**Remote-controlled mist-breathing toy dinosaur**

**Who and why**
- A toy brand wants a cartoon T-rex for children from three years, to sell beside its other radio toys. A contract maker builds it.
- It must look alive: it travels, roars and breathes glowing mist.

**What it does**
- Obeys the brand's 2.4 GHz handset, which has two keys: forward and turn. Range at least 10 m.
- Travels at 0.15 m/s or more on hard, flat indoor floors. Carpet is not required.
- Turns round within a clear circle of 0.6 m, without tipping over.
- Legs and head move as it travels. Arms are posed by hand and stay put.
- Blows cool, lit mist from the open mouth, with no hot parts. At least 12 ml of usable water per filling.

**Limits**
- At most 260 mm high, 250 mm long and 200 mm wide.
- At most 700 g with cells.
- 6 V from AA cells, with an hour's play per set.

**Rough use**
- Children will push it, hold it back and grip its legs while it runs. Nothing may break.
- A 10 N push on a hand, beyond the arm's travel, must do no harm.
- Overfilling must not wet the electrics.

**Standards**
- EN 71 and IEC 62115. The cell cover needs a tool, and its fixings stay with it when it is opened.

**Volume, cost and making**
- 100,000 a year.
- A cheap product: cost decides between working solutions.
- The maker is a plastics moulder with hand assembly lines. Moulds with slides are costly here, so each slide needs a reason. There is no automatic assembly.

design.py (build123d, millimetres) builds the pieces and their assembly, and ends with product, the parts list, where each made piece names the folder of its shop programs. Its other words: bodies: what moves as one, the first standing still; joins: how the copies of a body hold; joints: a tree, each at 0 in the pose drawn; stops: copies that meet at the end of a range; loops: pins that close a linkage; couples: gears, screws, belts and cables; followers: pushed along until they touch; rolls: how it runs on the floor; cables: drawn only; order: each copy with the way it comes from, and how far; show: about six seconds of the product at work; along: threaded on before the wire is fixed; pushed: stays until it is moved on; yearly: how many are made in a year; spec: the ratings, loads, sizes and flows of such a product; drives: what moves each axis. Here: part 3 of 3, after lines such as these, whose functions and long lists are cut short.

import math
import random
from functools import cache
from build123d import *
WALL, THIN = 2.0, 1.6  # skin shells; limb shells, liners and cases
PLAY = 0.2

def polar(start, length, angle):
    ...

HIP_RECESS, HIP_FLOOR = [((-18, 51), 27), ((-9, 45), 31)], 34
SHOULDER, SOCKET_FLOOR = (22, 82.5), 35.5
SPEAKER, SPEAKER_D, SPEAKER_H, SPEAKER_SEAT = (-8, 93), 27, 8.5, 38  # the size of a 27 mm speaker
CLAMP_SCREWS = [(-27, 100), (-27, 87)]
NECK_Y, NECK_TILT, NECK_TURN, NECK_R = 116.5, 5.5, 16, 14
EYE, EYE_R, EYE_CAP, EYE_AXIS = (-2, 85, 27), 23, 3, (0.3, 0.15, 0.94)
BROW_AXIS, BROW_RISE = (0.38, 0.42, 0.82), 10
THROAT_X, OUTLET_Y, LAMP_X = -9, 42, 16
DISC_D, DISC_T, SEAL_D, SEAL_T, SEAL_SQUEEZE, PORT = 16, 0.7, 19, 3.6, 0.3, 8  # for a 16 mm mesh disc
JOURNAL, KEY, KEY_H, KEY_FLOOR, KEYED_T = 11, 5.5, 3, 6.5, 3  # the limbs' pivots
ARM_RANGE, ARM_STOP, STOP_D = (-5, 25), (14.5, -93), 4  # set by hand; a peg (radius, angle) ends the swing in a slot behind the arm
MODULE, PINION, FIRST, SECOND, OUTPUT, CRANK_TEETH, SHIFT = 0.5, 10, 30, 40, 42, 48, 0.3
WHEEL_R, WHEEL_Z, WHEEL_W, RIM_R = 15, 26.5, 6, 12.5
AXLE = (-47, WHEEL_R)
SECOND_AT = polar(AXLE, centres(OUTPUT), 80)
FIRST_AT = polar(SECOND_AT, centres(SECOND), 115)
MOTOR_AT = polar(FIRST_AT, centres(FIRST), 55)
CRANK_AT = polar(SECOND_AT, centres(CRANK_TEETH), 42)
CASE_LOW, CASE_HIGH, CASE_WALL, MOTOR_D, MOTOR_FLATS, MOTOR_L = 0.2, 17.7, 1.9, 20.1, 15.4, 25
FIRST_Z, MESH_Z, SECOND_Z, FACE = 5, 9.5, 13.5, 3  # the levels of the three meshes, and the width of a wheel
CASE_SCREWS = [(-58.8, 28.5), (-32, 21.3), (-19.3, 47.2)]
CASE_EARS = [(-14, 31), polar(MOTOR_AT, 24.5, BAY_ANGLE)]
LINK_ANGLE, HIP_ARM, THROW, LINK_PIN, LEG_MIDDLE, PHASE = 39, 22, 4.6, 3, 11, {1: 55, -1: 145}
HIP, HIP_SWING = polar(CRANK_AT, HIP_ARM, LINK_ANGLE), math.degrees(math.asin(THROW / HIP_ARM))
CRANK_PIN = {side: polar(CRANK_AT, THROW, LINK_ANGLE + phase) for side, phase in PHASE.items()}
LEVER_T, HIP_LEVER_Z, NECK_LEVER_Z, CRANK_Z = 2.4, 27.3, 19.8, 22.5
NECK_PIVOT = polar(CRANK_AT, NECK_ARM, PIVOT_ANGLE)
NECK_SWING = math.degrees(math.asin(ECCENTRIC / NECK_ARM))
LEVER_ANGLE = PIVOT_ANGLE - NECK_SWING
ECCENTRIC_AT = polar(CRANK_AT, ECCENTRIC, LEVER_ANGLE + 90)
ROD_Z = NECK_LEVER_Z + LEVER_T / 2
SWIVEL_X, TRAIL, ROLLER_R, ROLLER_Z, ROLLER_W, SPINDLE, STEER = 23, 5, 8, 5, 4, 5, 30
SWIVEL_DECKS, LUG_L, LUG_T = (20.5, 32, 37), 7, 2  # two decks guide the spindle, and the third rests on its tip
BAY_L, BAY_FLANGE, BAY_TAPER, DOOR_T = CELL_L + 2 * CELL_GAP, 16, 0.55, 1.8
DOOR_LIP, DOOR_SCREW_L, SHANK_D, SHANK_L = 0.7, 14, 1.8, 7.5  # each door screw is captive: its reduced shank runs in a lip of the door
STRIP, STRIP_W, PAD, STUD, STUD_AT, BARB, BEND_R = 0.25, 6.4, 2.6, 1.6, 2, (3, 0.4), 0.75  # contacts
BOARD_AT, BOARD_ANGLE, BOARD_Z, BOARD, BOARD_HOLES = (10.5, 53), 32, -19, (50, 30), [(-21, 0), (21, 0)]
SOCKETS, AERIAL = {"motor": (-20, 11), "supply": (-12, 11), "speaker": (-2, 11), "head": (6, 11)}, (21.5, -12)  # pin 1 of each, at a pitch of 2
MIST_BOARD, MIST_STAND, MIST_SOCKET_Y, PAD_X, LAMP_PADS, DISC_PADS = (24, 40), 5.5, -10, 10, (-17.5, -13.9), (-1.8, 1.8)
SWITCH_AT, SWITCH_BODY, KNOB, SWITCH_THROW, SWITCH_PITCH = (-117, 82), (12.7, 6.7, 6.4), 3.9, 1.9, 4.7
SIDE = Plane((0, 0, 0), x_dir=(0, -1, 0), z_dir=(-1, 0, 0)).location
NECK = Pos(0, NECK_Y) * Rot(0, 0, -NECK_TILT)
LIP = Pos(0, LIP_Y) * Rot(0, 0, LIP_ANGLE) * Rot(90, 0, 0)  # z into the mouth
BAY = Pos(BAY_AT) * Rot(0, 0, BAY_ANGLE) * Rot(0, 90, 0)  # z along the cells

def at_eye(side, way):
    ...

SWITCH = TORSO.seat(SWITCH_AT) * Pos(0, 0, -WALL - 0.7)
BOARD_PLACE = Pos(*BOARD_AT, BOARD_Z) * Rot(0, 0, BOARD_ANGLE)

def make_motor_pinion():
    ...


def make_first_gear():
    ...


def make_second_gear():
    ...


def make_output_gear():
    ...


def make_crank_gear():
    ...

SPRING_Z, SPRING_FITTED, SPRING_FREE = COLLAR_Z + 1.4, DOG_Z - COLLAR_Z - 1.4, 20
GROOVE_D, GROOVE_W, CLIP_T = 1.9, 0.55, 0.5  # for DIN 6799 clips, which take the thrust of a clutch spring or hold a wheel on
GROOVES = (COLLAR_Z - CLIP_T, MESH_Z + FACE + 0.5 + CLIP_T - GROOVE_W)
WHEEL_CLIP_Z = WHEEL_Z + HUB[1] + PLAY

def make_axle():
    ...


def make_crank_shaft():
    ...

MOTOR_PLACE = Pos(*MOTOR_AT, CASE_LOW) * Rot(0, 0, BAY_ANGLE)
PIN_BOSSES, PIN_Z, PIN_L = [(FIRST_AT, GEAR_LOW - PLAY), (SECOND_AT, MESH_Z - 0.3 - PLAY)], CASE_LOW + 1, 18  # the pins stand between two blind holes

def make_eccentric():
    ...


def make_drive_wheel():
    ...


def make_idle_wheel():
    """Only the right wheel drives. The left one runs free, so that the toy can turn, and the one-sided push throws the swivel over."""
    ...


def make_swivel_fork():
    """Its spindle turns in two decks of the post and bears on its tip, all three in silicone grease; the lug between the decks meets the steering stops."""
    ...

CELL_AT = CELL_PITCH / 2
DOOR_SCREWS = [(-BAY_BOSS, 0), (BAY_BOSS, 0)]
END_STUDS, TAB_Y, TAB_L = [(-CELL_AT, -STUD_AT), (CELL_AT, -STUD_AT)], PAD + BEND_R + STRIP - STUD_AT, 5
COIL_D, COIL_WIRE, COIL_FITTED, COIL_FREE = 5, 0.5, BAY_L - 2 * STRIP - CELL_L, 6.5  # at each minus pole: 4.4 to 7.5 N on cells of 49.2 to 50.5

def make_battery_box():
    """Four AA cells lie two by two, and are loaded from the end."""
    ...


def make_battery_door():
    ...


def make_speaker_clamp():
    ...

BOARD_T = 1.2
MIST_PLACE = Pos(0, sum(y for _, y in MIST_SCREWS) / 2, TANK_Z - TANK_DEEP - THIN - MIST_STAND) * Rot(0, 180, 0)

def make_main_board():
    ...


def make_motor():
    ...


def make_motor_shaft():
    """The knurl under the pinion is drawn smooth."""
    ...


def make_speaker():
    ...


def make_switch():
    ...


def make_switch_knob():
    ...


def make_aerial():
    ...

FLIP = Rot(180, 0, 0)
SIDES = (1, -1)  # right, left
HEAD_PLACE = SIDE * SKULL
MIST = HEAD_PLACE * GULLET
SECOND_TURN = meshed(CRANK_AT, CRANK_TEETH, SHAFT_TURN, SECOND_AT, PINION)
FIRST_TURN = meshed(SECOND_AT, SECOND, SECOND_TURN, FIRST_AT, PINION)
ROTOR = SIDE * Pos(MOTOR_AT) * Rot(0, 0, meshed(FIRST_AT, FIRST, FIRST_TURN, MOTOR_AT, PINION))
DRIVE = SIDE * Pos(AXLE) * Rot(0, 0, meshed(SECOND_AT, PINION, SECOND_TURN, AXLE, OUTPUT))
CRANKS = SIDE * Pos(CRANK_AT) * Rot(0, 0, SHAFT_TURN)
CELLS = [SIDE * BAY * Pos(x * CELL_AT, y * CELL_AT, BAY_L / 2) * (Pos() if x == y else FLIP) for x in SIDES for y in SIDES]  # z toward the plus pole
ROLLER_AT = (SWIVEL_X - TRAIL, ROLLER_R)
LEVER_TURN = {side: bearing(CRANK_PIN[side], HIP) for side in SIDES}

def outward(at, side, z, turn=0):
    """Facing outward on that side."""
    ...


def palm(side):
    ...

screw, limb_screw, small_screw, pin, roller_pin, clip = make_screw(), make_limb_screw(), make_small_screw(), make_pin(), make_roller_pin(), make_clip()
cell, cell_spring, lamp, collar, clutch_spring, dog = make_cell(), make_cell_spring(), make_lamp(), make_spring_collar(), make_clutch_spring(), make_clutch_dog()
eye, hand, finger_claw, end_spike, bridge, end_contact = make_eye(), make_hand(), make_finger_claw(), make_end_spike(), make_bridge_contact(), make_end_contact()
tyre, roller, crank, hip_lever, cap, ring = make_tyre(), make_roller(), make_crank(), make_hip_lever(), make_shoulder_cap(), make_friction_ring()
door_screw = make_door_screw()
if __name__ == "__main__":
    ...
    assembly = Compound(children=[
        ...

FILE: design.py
        *[SIDE * Pos(*at, CASE_HIGH + THIN) * screw for at in CASE_SCREWS],  # Cover screw
        *[SIDE * Pos(*at, CASE_LOW + THIN) * screw for at in CASE_EARS],  # Case screw
        SIDE * MOTOR_PLACE * make_motor(),  # Motor-1
        ROTOR * Pos(0, 0, CASE_LOW) * make_motor_shaft(),  # Motor shaft-1
        ROTOR * make_motor_pinion(),  # Motor pinion-1
        *[SIDE * Pos(*at, PIN_Z) * pin for at in (FIRST_AT, SECOND_AT)],  # Gear pin
        SIDE * Pos(FIRST_AT) * Rot(0, 0, FIRST_TURN) * make_first_gear(),  # First gear-1
        SIDE * Pos(SECOND_AT) * Rot(0, 0, SECOND_TURN) * make_second_gear(),  # Second gear-1
        DRIVE * make_axle(),  # Axle-1
        CRANKS * make_crank_shaft(),  # Crank shaft-1
        *[shaft * collar for shaft in (DRIVE, CRANKS)],  # Spring collar
        *[shaft * Pos(0, 0, SPRING_Z) * clutch_spring for shaft in (DRIVE, CRANKS)],  # Clutch spring
        *[shaft * dog for shaft in (DRIVE, CRANKS)],  # Clutch dog
        *[shaft * Pos(0, 0, z) * clip for shaft in (DRIVE, CRANKS) for z in (GROOVES[0], GROOVES[1] + GROOVE_W - CLIP_T)],  # Clutch clip
        DRIVE * make_output_gear(),  # Output gear-1
        DRIVE * Pos(0, 0, WHEEL_Z) * make_drive_wheel(),  # Drive wheel-1
        DRIVE * FLIP * Pos(0, 0, WHEEL_Z) * make_idle_wheel(),  # Idle wheel-1
        *[DRIVE * turn * Pos(0, 0, WHEEL_Z) * tyre for turn in (Pos(), FLIP)],  # Tyre
        *[DRIVE * turn * Pos(0, 0, WHEEL_CLIP_Z) * clip for turn in (Pos(), FLIP)],  # Wheel clip
        CRANKS * make_crank_gear(),  # Crank gear-1
        CRANKS * Pos(0, 0, NECK_LEVER_Z - 0.3) * make_eccentric(),  # Eccentric-1
        *[outward(CRANK_AT, side, CRANK_Z, LINK_ANGLE + PHASE[side]) * crank for side in SIDES],  # Crank
        SIDE * Pos(SWIVEL_X, 0) * make_swivel_fork(),  # Swivel fork-1
        *[outward(ROLLER_AT, side, ROLLER_Z + ROLLER_W + PLAY) * roller_pin for side in SIDES],  # Roller pin
        *[outward(ROLLER_AT, side, ROLLER_Z) * roller for side in SIDES],  # Roller
        SIDE * BAY * make_battery_box(),  # Battery box-1
        SIDE * BAY * make_battery_door(),  # Battery door-1
        *[SIDE * BAY * Pos(*at, -DOOR_T) * FLIP * door_screw for at in DOOR_SCREWS],  # Door screw
        *[SIDE * BAY * place * bridge for place in (Pos(0, CELL_AT, BAY_L) * FLIP, *(Pos(x, 0) * Rot(0, 0, 90) for x, _ in END_STUDS))],  # Bridge contact
        *[SIDE * BAY * Pos(*at, BAY_L) * Rot(0, 0, -90) * FLIP * end_contact for at in END_STUDS],  # End contact
        *[place * Pos(0, 0, STRIP - BAY_L / 2) * cell_spring for place in CELLS],  # Cell spring
        *[place * Pos(0, 0, STRIP + COIL_FITTED - BAY_L / 2) * cell for place in CELLS],  # Cell
        SIDE * SWITCH * make_switch(),  # Switch-1
        SIDE * SWITCH * make_switch_knob(),  # Switch knob-1
        SIDE * Pos(*SPEAKER, -SPEAKER_SEAT) * make_speaker(),  # Speaker-1
        SIDE * Pos(0, 0, SPEAKER_H - SPEAKER_SEAT) * make_speaker_clamp(),  # Speaker clamp-1
        *[SIDE * Pos(*at, SPEAKER_H - SPEAKER_SEAT + THIN) * small_screw for at in CLAMP_SCREWS],  # Clamp screw
        SIDE * BOARD_PLACE * make_main_board(),  # Main board-1
        *[SIDE * BOARD_PLACE * Pos(*at, BOARD_T) * small_screw for at in BOARD_HOLES],  # Main board screw
        SIDE * BOARD_PLACE * Pos(*AERIAL, BOARD_T) * make_aerial(),  # Aerial-1
    ])


def spot_in(place, x=0, y=0, z=0):
    return [round(v, 3) for v in (place * Pos(x, y, z)).position]


def way_in(place, x=0, y=0, z=1):
    return [round(a - b, 5) for a, b in zip((place * Pos(x, y, z)).position, place.position)]


def copies(name, count):
    return [f"{name}-{k + 1}" for k in range(count)]


def made(material, finish, *names, **words):
    return {name: {"folder": name.lower().replace(" ", "_"), "material": material, "finish": finish, **words} for name in names}


def put(names, way=None, travel=40):
    return {"put": [names] if isinstance(names, str) else names, **({"from": way, "travel": travel} if way else {})}


def hinge(name, moves, at, z=0, on="frame", **words):
    return {"name": name, "type": "hinge", "on": on, "moves": moves, "at": spot_in(SIDE, *at, z), "axis": LEFT, **words}


def slot(lever, pin_of, at, z, angle):
    return {"between": [lever, pin_of], "type": "slot", "at": spot_in(SIDE, *at, z), "axis": LEFT, "along": way_in(SIDE, *polar((0, 0), 1, angle), 0)}


def lead(colour, *stations, d=1.1):
    """A wire through its stations: body, place, x, y, z."""
    points = [Vector(spot_in(*station[1:])) for station in stations]
    ways = [(points[min(k + 1, len(points) - 1)] - points[max(k - 1, 0)]).normalized() for k in range(len(points))]
    return {"d": d, "finish": f"{colour} plastic", "through": [[station[0], list(p), [round(v, 3) for v in way]] for station, p, way in zip(stations, points, ways)]}


def run(place, *points, body="frame"):
    return [(body, place, *point) for point in points]


def from_socket(name, pin, lift=8):
    x, y = SOCKETS[name]
    return run(SIDE * BOARD_PLACE, (x + 2 * pin, y, BOARD_T), (x + 2 * pin, y + 1, BOARD_T + lift))


def limb_steps(side, k):
    name, out, inward = ("Right", RIGHT, LEFT) if side > 0 else ("Left", LEFT, RIGHT)
    return [
        {"group": f"{name} leg", "steps": [put(f"{name} leg inner-1"), put(f"{name} leg outer-1", out), put(f"{name} toe claws-1", FORWARD)]},
        {"group": f"{name} hand", "steps": [put(f"Hand-{k}"), put([f"Finger claw-{3 * k - j}" for j in range(3)], way_in(palm(side), z=-1), 15)]},
        {"group": f"{name} arm", "steps": [put(f"{name} arm inner-1"), put(f"@{name} hand", out), put(f"{name} arm outer-1", out)]},
        {"group": f"{name} side", "steps": [put(f"Body {name.lower()}-1"), put(f"@{name} arm", out), put(f"@{name} leg", out), put(f"Hip lever-{k}", inward), put(f"Limb screw-{k}", inward),
                                            put(f"Friction ring-{k}", inward), put(f"Shoulder cap-{k}", inward), put(f"Limb screw-{k + 2}", inward)]},
        {"group": f"{name} face", "steps": [put(f"Head {name.lower()}-1"), put(f"Eye-{k}", way_in(HEAD_PLACE * at_eye(side, EYE_AXIS), z=-1), 60),
                                            put(f"Brow {name.lower()}-1", way_in(HEAD_PLACE * at_eye(side, BROW_AXIS)))]},
        {"group": f"{name} wheel", "steps": [put(WHEELS[k - 1]), put(f"Tyre-{k}", inward, 15)]},
    ]


def clutch_steps(name, shaft, place, gear, k):
    aside = way_in(place, -1, 0, 0)
    return {"group": name, "steps": [put(shaft), put(f"Clutch clip-{2 * k}", aside, 6), *(put(copy, LEFT, 60) for copy in (gear, f"Clutch dog-{k}", f"Clutch spring-{k}", f"Spring collar-{k}")),
                                     put(f"Clutch clip-{2 * k - 1}", aside, 6)]}

def clutch(k):
    return [f"Spring collar-{k}", f"Clutch spring-{k}", f"Clutch dog-{k}", f"Clutch clip-{2 * k - 1}", f"Clutch clip-{2 * k}"]


def hip_range(side):
    lean = LEVER_TURN[side] - LINK_ANGLE
    return [round(lean - HIP_SWING, 1), round(lean + HIP_SWING, 1)]


LEFT, RIGHT, FORWARD, UP = [1, 0, 0], [-1, 0, 0], [0, -1, 0], [0, 0, 1]
HEAD_RIGHT, HEAD_UP, SNOUT, NAPE, OUTWARD = way_in(HEAD_PLACE), way_in(HEAD_PLACE, 0, 1, 0), way_in(MIST), way_in(MIST, z=-1), way_in(SIDE * BAY, z=-1)
WHEELS, SHOULDER_RANGE = ["Drive wheel-1", "Idle wheel-1"], [-ARM_RANGE[1], -ARM_RANGE[0]]
MOTOR, SLIDE_SWITCH = "130 DC motor 6 V 2 W with knurled shaft", "slide switch SS-12D11 SPDT on-off-on 2 A"
SPRUNG = ["Bridge contact-3", "End contact-2", "Bridge contact-1", "Bridge contact-2"]  # the contacts at the minus poles
HANDED = (("Right", 1, 1), ("Left", -1, 2))

product = {
    "name": "Radio-controlled mist-breathing dinosaur",
    "yearly": 100000,
    "pieces": {
        **made("ABS", "#5f646d plastic", "Body left", "Body right", "Hand", "Battery box", "Battery door",
               *(f"{name} {limb} {shell}" for name in ("Right", "Left") for limb in ("leg", "arm") for shell in ("outer", "inner"))),
        **made("ABS", "#858a93 plastic", "Head left", "Head right"),
        **made("ABS", "#8d939b plastic", "Lower jaw", "Upper teeth"),
        **made("ABS", "#c4c3c9 plastic", "Right toe claws", "Left toe claws", "Finger claw", "Lower inner teeth", "Upper inner teeth"),
        **made("ABS", "#1f9a25 plastic", "Eye"),
        **made("ABS", "#9c1420 plastic", "Tongue"),
        **made("ABS", "#17171a plastic", "Throat", "Palate", "Mouth floor"),
        **made("ABS", "#e8e6df plastic", "Tank", "Tank lid"),
        **made("ABS", "#e8e6df plastic", "Speaker clamp", flexible=True),
        **made("PVC", "#9295a0 plastic", "Brow right", "Brow left"),
        **made("TPE", "#8fdc1a plastic", "Crest", "Large spike", "Middle spike", "Small spike", "End spike"),
        **made("TPE", "#858a93 plastic", "Crown plug"),
        **made("TPE", "black rubber", "Tyre"),
        **made("silicone", "white rubber", "Disc seal"),
        **made("acetal (POM)", "white plastic", "Motor pinion", "Second gear", "Clutch dog", "Gear case", "Case cover", "Crank", "Eccentric", "Shoulder cap"),
        **made("PA6", "#e6dfc8 plastic", "First gear", "Output gear", "Crank gear", "Spring collar", "Hip lever", "Neck lever"),
        **made("acetal (POM)", "#17171a plastic", "Swivel fork", "Roller", "Drive wheel", "Idle wheel"),
        **made("stainless steel 304", "stainless steel", "Axle", "Crank shaft"),
        **made("spring steel", "spring steel", "Clutch spring"),
        **made("spring steel", "nickel", "Cell spring"),
        **made("FR4", "green", "Main board", "Mist board"),
        **made("phosphor bronze", "nickel", "Bridge contact", "End contact"),
        **{f"{name} screw": {"bought": "TAPPING 2.6x8"} for name in ("Body", "Head", "Cover", "Case")},
        "Door screw": {"bought": f"captive pan head tapping screw 2.6 x {DOOR_SCREW_L}, reduced shank {SHANK_D} x {SHANK_L}", "material": "steel", "finish": "zinc steel", "grams": 0.6,
                       "threads": [{"male": True, "d": 2.6, "pitch": -1.17, "from": [0, 0, -SHANK_L], "to": [0, 0, -DOOR_SCREW_L]}]},
        **{f"{name} screw": {"bought": "TAPPING 2.2x6.5"} for name in ("Tank", "Mist board", "Main board", "Clamp")},
        "Limb screw": {"bought": "TAPPING 2.6x12"},
        "Friction ring": {"bought": "ORING 11x2"},
        "Gear pin": {"bought": "ISO2338 2x18"},
        "Roller pin": {"bought": "headed axle pin 2 x 9 with knurled tip", "material": "steel", "finish": "nickel", "grams": 0.3},
        **{f"{name} clip": {"bought": "DIN6799 1.9"} for name in ("Clutch", "Wheel")},
        "Aerial": {"bought": "wire aerial 2.4 GHz 31 mm", "material": "copper", "finish": "white plastic", "grams": 0.1},
        "Cell": {"bought": "CELL AA"},
        "Lamp": {"bought": "LED 5", "finish": "#c0281e plastic"},
        "Motor": {"bought": MOTOR, "material": "steel", "finish": "zinc steel", "grams": 17},
        "Motor shaft": {"bought": MOTOR, "material": "steel", "finish": "steel", "grams": 0.9},
        "Switch": {"bought": SLIDE_SWITCH, "material": "steel", "finish": "zinc steel", "grams": 1.5},
        "Switch knob": {"bought": SLIDE_SWITCH, "material": "PA6", "finish": "black plastic", "grams": 0.1},
        "Speaker": {"bought": "waterproof speaker 27 mm 8 ohm 0.5 W with plastic cone", "material": "steel", "finish": "zinc steel", "grams": 7},
        "Mist disc": {"bought": "piezo mesh atomiser disc 16 mm 110 kHz 1.5 W", "material": "stainless steel 316", "finish": "stainless steel", "grams": 0.8},
    },
    "bodies": {
        "frame": ["Body left-1", "Body right-1"],
        "axle": ["Axle-1", "Output gear-1", *clutch(1), "Drive wheel-1", "Tyre-1", *copies("Wheel clip", 2)],
        "idler": ["Idle wheel-1", "Tyre-2"],
        "second gear": ["Second gear-1"],
        "first gear": ["First gear-1"],
        "rotor": ["Motor shaft-1", "Motor pinion-1"],
        "cranks": ["Crank shaft-1", "Crank gear-1", *clutch(2), "Eccentric-1", *copies("Crank", 2)],
        **{f"{name.lower()} leg": [f"{name} leg outer-1", f"{name} leg inner-1", f"{name} toe claws-1", f"Hip lever-{k}", f"Limb screw-{k}"] for name, _, k in HANDED},
        **{f"{name.lower()} arm": [f"{name} arm outer-1", f"{name} arm inner-1", f"Hand-{k}", *copies("Finger claw", 3 * k)[-3:], f"Shoulder cap-{k}", f"Friction ring-{k}", f"Limb screw-{k + 2}"]
           for name, _, k in HANDED},
        "neck lever": ["Neck lever-1"],
        "head": ["Head left-1", "Head right-1", *copies("Head screw", 3), "Crest-1", "End spike-2", *copies("Eye", 2), "Brow right-1", "Brow left-1", "Crown plug-1", "Upper teeth-1", "Palate-1",
                 "Upper inner teeth-1", "Lower jaw-1", "Mouth floor-1", "Tongue-1", "Lower inner teeth-1", "Throat-1", *copies("Lamp", 2), "Disc seal-1", "Mist disc-1", "Tank-1", "Tank lid-1",
                 *copies("Tank screw", 2), "Mist board-1", *copies("Mist board screw", 2)],
        "fork": ["Swivel fork-1", *copies("Roller pin", 2)],
        **{f"{name.lower()} roller": [f"Roller-{k}"] for name, _, k in HANDED},
        "knob": ["Switch knob-1"],
    },
    "joins": [
        *([name, "Crank shaft-1", "press"] for name in ("Eccentric-1", *copies("Crank", 2))),
        *([name, "Gear case-1", "press"] for name in ("Motor-1", *copies("Gear pin", 2))),
        *([name, "Swivel fork-1", "press"] for name in copies("Roller pin", 2)),
        *([f"Cell spring-{k}", name, "solder"] for k, name in enumerate(SPRUNG, 1)),
        *([name, "Battery box-1", "press"] for name in ("Bridge contact-1", *copies("End contact", 2))),
        *([f"Bridge contact-{k}", "Battery door-1", "press"] for k in (2, 3)),
        *([f"Finger claw-{k + 1}", f"Hand-{k // 3 + 1}", "glue"] for k in range(6)),
        *(join for name, _, k in HANDED for join in (
            [f"Tyre-{k}", WHEELS[k - 1], "press"], [f"Lamp-{k}", "Throat-1", "glue"], [f"Eye-{k}", f"Head {name.lower()}-1", "glue"], [f"Brow {name.lower()}-1", f"Head {name.lower()}-1", "glue"],
            [f"{name} leg outer-1", f"{name} leg inner-1", "glue"], [f"{name} toe claws-1", f"{name} leg outer-1", "glue"], [f"{name} toe claws-1", f"{name} leg inner-1", "glue"],
            [f"{name} arm outer-1", f"{name} arm inner-1", "glue"], [f"Hand-{k}", f"{name} arm inner-1", "glue"],
            ["Upper teeth-1", f"Head {name.lower()}-1", "glue"], ["Lower jaw-1", f"Head {name.lower()}-1", "glue"])),
        *([name, f"Body {side}-1", "clamp"] for name in ("Large spike-1", "Middle spike-1", "Small spike-1", "End spike-1") for side in ("left", "right")),
        *([name, f"Head {side}-1", "clamp"] for name in ("Crest-1", "End spike-2") for side in ("left", "right")),
        ["Motor pinion-1", "Motor shaft-1", "press"], ["Drive wheel-1", "Axle-1", "press"], ["Tank lid-1", "Tank-1", "weld"], ["Crown plug-1", "Tank-1", "press"],
        *(["Tank-1", f"Head {side}-1", "glue"] for side in ("left", "right")),  # epoxy seals the spout all round in the crown, and the seam beside it
        ["Aerial-1", "Main board-1", "solder"],
        ["Speaker-1", "Body left-1", "glue"],  # a bead of silicone seals its rim all round
        ["Palate-1", "Upper teeth-1", "glue"], ["Upper inner teeth-1", "Palate-1", "glue"],
        ["Mouth floor-1", "Lower jaw-1", "glue"], ["Mouth floor-1", "Throat-1", "glue"], ["Tongue-1", "Mouth floor-1", "glue"], ["Lower inner teeth-1", "Mouth floor-1", "glue"],
    ],
    "joints": [
        hinge("drive", "axle", AXLE),
        hinge("idle", "idler", AXLE, -WHEEL_Z - WHEEL_W / 2),
        hinge("second shaft", "second gear", SECOND_AT, SECOND_Z),
        hinge("first shaft", "first gear", FIRST_AT, MESH_Z),
        hinge("motor", "rotor", MOTOR_AT),
        hinge("crank", "cranks", CRANK_AT),
        *(hinge(f"{name.lower()} hip", f"{name.lower()} leg", HIP, side * HIP_FLOOR, range=hip_range(side)) for name, side, _ in HANDED),
        *(hinge(f"{name.lower()} shoulder", f"{name.lower()} arm", SHOULDER, side * HIP_FLOOR, range=SHOULDER_RANGE, holds_by=[f"Friction ring-{k}", f"Body {name.lower()}-1"])
          for name, side, k in HANDED),
        hinge("neck rocker", "neck lever", NECK_PIVOT, ROD_Z, range=[-2 * NECK_SWING, 0]),
        {"name": "neck", "type": "hinge", "on": "frame", "moves": "head", "at": spot_in(SIDE * NECK), "axis": HEAD_UP, "range": [-2 * NECK_TURN - 1, 0]},
        {"name": "swivel", "type": "hinge", "on": "frame", "moves": "fork", "at": spot_in(SIDE, SWIVEL_X, SWIVEL_DECKS[0]), "axis": UP, "range": [-STEER, 0]},
        *(hinge(f"{name.lower()} front wheel", f"{name.lower()} roller", ROLLER_AT, side * (ROLLER_Z + ROLLER_W / 2), on="fork") for name, side, _ in HANDED),
        {"name": "switch", "type": "slide", "on": "frame", "moves": "knob", "at": spot_in(SIDE * SWITCH), "axis": way_in(SIDE * SWITCH, 1, 0, 0), "range": [-SWITCH_THROW, SWITCH_THROW]},
    ],
    "stops": [
        *({"joint": "swivel", "at": at, "between": ["Swivel fork-1", half]} for at, half in ((0, "Body right-1"), (-STEER, "Body left-1"))),
        *({"joint": f"{name.lower()} shoulder", "at": at, "between": [f"{name} arm inner-1", f"Body {name.lower()}-1"]} for name, _, _ in HANDED for at in SHOULDER_RANGE),
    ],
    "couples": [
        {"follows": "second shaft", "drive": "drive", "ratio": -OUTPUT / PINION, "between": ["Second gear-1", "Output gear-1"]},
        {"follows": "first shaft", "drive": "second shaft", "ratio": -SECOND / PINION, "between": ["First gear-1", "Second gear-1"]},
        {"follows": "motor", "drive": "first shaft", "ratio": -FIRST / PINION, "between": ["Motor pinion-1", "First gear-1"]},
        {"follows": "crank", "drive": "second shaft", "ratio": -PINION / CRANK_TEETH, "between": ["Crank gear-1", "Second gear-1"]},
    ],
    "loops": [
        *(slot(f"{name.lower()} leg", "cranks", CRANK_PIN[side], side * (HIP_LEVER_Z + KEYED_T / 2), LEVER_TURN[side]) for name, side, _ in HANDED),
        slot("neck lever", "cranks", ECCENTRIC_AT, ROD_Z, LEVER_ANGLE),
    ],
    "followers": [{"joint": "neck", "between": ["Head right-1", "Neck lever-1"], "pushed": True}],
    "drives": [{"joint": "drive", "by": ["Motor-1", "Motor shaft-1"], "rated": 0.04, "peak": 0.075, "speed": 840}],  # the clutch sets the peak
    "rolls": {"along": FORWARD, "wheels": [["drive", "Tyre-1"], ["idle", "Tyre-2"], ["right front wheel", "Roller-1"], ["left front wheel", "Roller-2"]], "driven_by": "drive"},
    # Rail 6 V: four AA cells, slide switch, series diodes that guard both boards, 1.1 A resettable fuse; motor 0.3 A (1.2 A at starting) from the H-bridge, mist disc 0.3 A and lamps 0.03 A from the mist board.
    # Rail 3.3 V: regulator on the main board, 0.15 A; radio, controller and the speaker's amplifier. The switch cuts both rails. There are no sensors, brakes or fans.
    "cables": [
        lead("red", *run(SIDE * BAY, (-CELL_AT, TAB_Y, BAY_L + TAB_L), (-12, 5, BAY_L + 10), (-21, 8, BAY_L), (-21, 10, 30), (-17, 20, 22), (-6, 31, 16)), *run(SIDE * SWITCH, (0, -1, -15), (0, 0, -10.9))),
        lead("black", *run(SIDE * BAY, (CELL_AT, TAB_Y, BAY_L + TAB_L), (CELL_AT, 0, BAY_L + 14)), *from_socket("supply", 1)[::-1]),
        *(lead(colour, *run(SIDE * SWITCH, (x, 0, -10.9), (x, 1, -15)), *run(SIDE * BAY, (6 + k, 31, 16), (16 + k, 20 + k / 2, 22), (21, 9 + k, 30), (21, 6 + k, BAY_L), (9, k - 4, BAY_L + 16)), *from_socket("supply", k)[::-1])
          for colour, x, k in (("red", SWITCH_PITCH, 0), ("orange", -SWITCH_PITCH, 2))),
        *(lead(colour, *from_socket("motor", k, 5), *run(SIDE, (-20, 54 + 1.3 * k, -14), (-30, 53 + 1.3 * k, -24), (-38, 54 + 1.3 * k, -30)),
               *run(SIDE * MOTOR_PLACE, (x, MOTOR_FLATS / 2 - 1.15, -MOTOR_L - 2.5))) for colour, x, k in (("red", -4.5, 0), ("black", 4.5, 1))),
        *(lead("white", *from_socket("speaker", k), *run(SIDE, (2 * k, 76, -15), (2 * k - 5, 83, -26), (2 * k - 7, 85, -33.8)), d=0.9) for k in range(2)),
        *(lead(colour, *from_socket("head", k), *run(SIDE * NECK, (3, -28, 1.5 * k - 4), (0, -14, 1.5 * k - 2)),
               *run(HEAD_PLACE, (-3, 5, 1.5 * k - 2), (-30, 24, 1.5 * k - 2), body="head"),
               *run(MIST * MIST_PLACE, (2 * k - 3, -17, 12), (2 * k - 3, MIST_SOCKET_Y - 1, 8), (2 * k - 3, MIST_SOCKET_Y, BOARD_T), body="head"))
          for k, colour in enumerate(("red", "black", "blue", "yellow"))),
        *(lead(colour, *run(MIST * MIST_PLACE, (-side * PAD_X, y, 0), (-side * (PAD_X + 2), y - 1.5, -2), body="head"),
               *run(MIST, (side * LAMP_X + x, 0, -23), (side * LAMP_X + x, 0, -THIN - 5), body="head"), d=0.9)
          for side in SIDES for colour, x, y in (("black", -1.27, LAMP_PADS[0]), ("red", 1.27, LAMP_PADS[1]))),
        *(lead(colour, *run(MIST * MIST_PLACE, (-PAD_X, y, 0), (-PAD_X - 4, y, -3.5), body="head"),
               *run(MIST, (15, 18 + x, -12), (11, 16 + x, -3.4), (x + 1, 14 + x, -3.4), (x, DISC_D / 2, -3.4), body="head"), d=0.7)
          for colour, x, y in (("red", -0.6, DISC_PADS[0]), ("black", 0.6, DISC_PADS[1]))),
    ],
    "order": [
        *limb_steps(1, 1), *limb_steps(-1, 2),
        {"group": "motor", "steps": [put(["Motor-1", "Motor shaft-1"]), put("Motor pinion-1", RIGHT, 10)]},
        clutch_steps("axle", "Axle-1", DRIVE, "Output gear-1", 1), clutch_steps("crank shaft", "Crank shaft-1", CRANKS, "Crank gear-1", 2),
        {"group": "main board", "steps": [put("Main board-1"), put("Aerial-1", RIGHT, 10)]},
        {"group": "gearbox", "steps": [put("Gear case-1"), put("@motor", LEFT), put(copies("Gear pin", 2), RIGHT), put("First gear-1", RIGHT), put("@axle", RIGHT, 70), put("@crank shaft", RIGHT, 60),
                                       put("Second gear-1", RIGHT), put("Case cover-1", RIGHT), put(copies("Cover screw", 3), RIGHT), put("Crank-2", LEFT),
                                       put("@Right wheel", RIGHT), put("@Left wheel", LEFT),
                                       *({"put": [f"Wheel clip-{k}"], "path": [way_in(DRIVE, -5, 0, 0), way_in(DRIVE, 0, 0, 10 * side)]} for _, side, k in HANDED)]},
        {"group": "swivel", "steps": [put("Swivel fork-1"), put("Roller-1", RIGHT), put("Roller pin-1", RIGHT), put("Roller-2", LEFT), put("Roller pin-2", LEFT)]},
        *({"group": f"sprung {k}", "steps": [put(name), put(f"Cell spring-{k}", way_in(CELLS[k - 1]), 10)]} for k, name in enumerate(SPRUNG, 1)),
        {"group": "battery box", "steps": [put("Battery box-1"), *(put(name, OUTWARD, 70) for name in ("End contact-1", "@sprung 2", "@sprung 3"))]},
        {"group": "door", "steps": [put("Battery door-1"), *(put(name, way_in(SIDE * BAY), 10) for name in ("@sprung 1", "@sprung 4"))]},
        {"group": "tank", "steps": [put("Tank-1"), put("Tank lid-1", NAPE)]},
        {"group": "disc", "steps": [put("Disc seal-1"), put("Mist disc-1", NAPE, 10)]},
        {"group": "mist unit", "steps": [put("Throat-1"), put(copies("Lamp", 2), NAPE), put("@disc", NAPE), put("@tank", NAPE), put(copies("Tank screw", 2), NAPE),
                                         put("Mist board-1", NAPE), put(copies("Mist board screw", 2), NAPE)]},
        {"group": "upper mouth", "steps": [put("Upper teeth-1"), put("Palate-1", HEAD_UP), put("Upper inner teeth-1", way_in(HEAD_PLACE * LIP))]},
        {"group": "lower mouth", "steps": [put("Lower jaw-1"), put("Mouth floor-1", NAPE, 80), put("Tongue-1", HEAD_UP), put("Lower inner teeth-1", HEAD_UP)]},
        {"group": "head", "steps": [put("@Left face"), put("@mist unit", HEAD_RIGHT, 70), put(["Crest-1", "End spike-2"], HEAD_RIGHT), put("@Right face", HEAD_RIGHT, 70),
                                    put(copies("Head screw", 3), HEAD_RIGHT, 60), put("@upper mouth", SNOUT, 80), put("@lower mouth", SNOUT, 80), put("Crown plug-1", HEAD_UP)]},
        {"group": "head and lever", "steps": [put("@head"), put("Neck lever-1", HEAD_RIGHT)]},
        put("@Left side"), put("Speaker-1", RIGHT, 60), put("Speaker clamp-1", RIGHT, 60), put(copies("Clamp screw", 2), RIGHT, 60), put("@main board", RIGHT), put(copies("Main board screw", 2), RIGHT),
        put(["Switch-1", "Switch knob-1"], RIGHT), put("@battery box", RIGHT), put("@swivel", RIGHT), put("@gearbox", RIGHT, 60), put(copies("Case screw", 2), RIGHT),
        put(["Large spike-1", "Middle spike-1", "Small spike-1", "End spike-1"], RIGHT), put("@head and lever", RIGHT, 120),
        put("Eccentric-1", RIGHT), put("Crank-1", RIGHT),
        put("@Right side", RIGHT, 80), put(copies("Body screw", 4), RIGHT, 60), *(put(name, OUTWARD, 70) for name in copies("Cell", 4)),
        put("@door", OUTWARD, 20), put(copies("Door screw", 2), OUTWARD, 20),
    ],
    "show": [
        {"move": {"right shoulder": -20, "left shoulder": -20}, "seconds": 0.7},
        {"move": {"drive": 830}, "seconds": 2.5, "steady": True},
        {"light": True, "seconds": 1},
        {"move": {"swivel": -STEER, "drive": 620}, "seconds": 1},
        {"move": {"swivel": 0, "drive": 1230}, "seconds": 1.8, "steady": True},
    ],
    "spec": {"size": [None, None, 229], "grams": 600, "volts": 6},
}
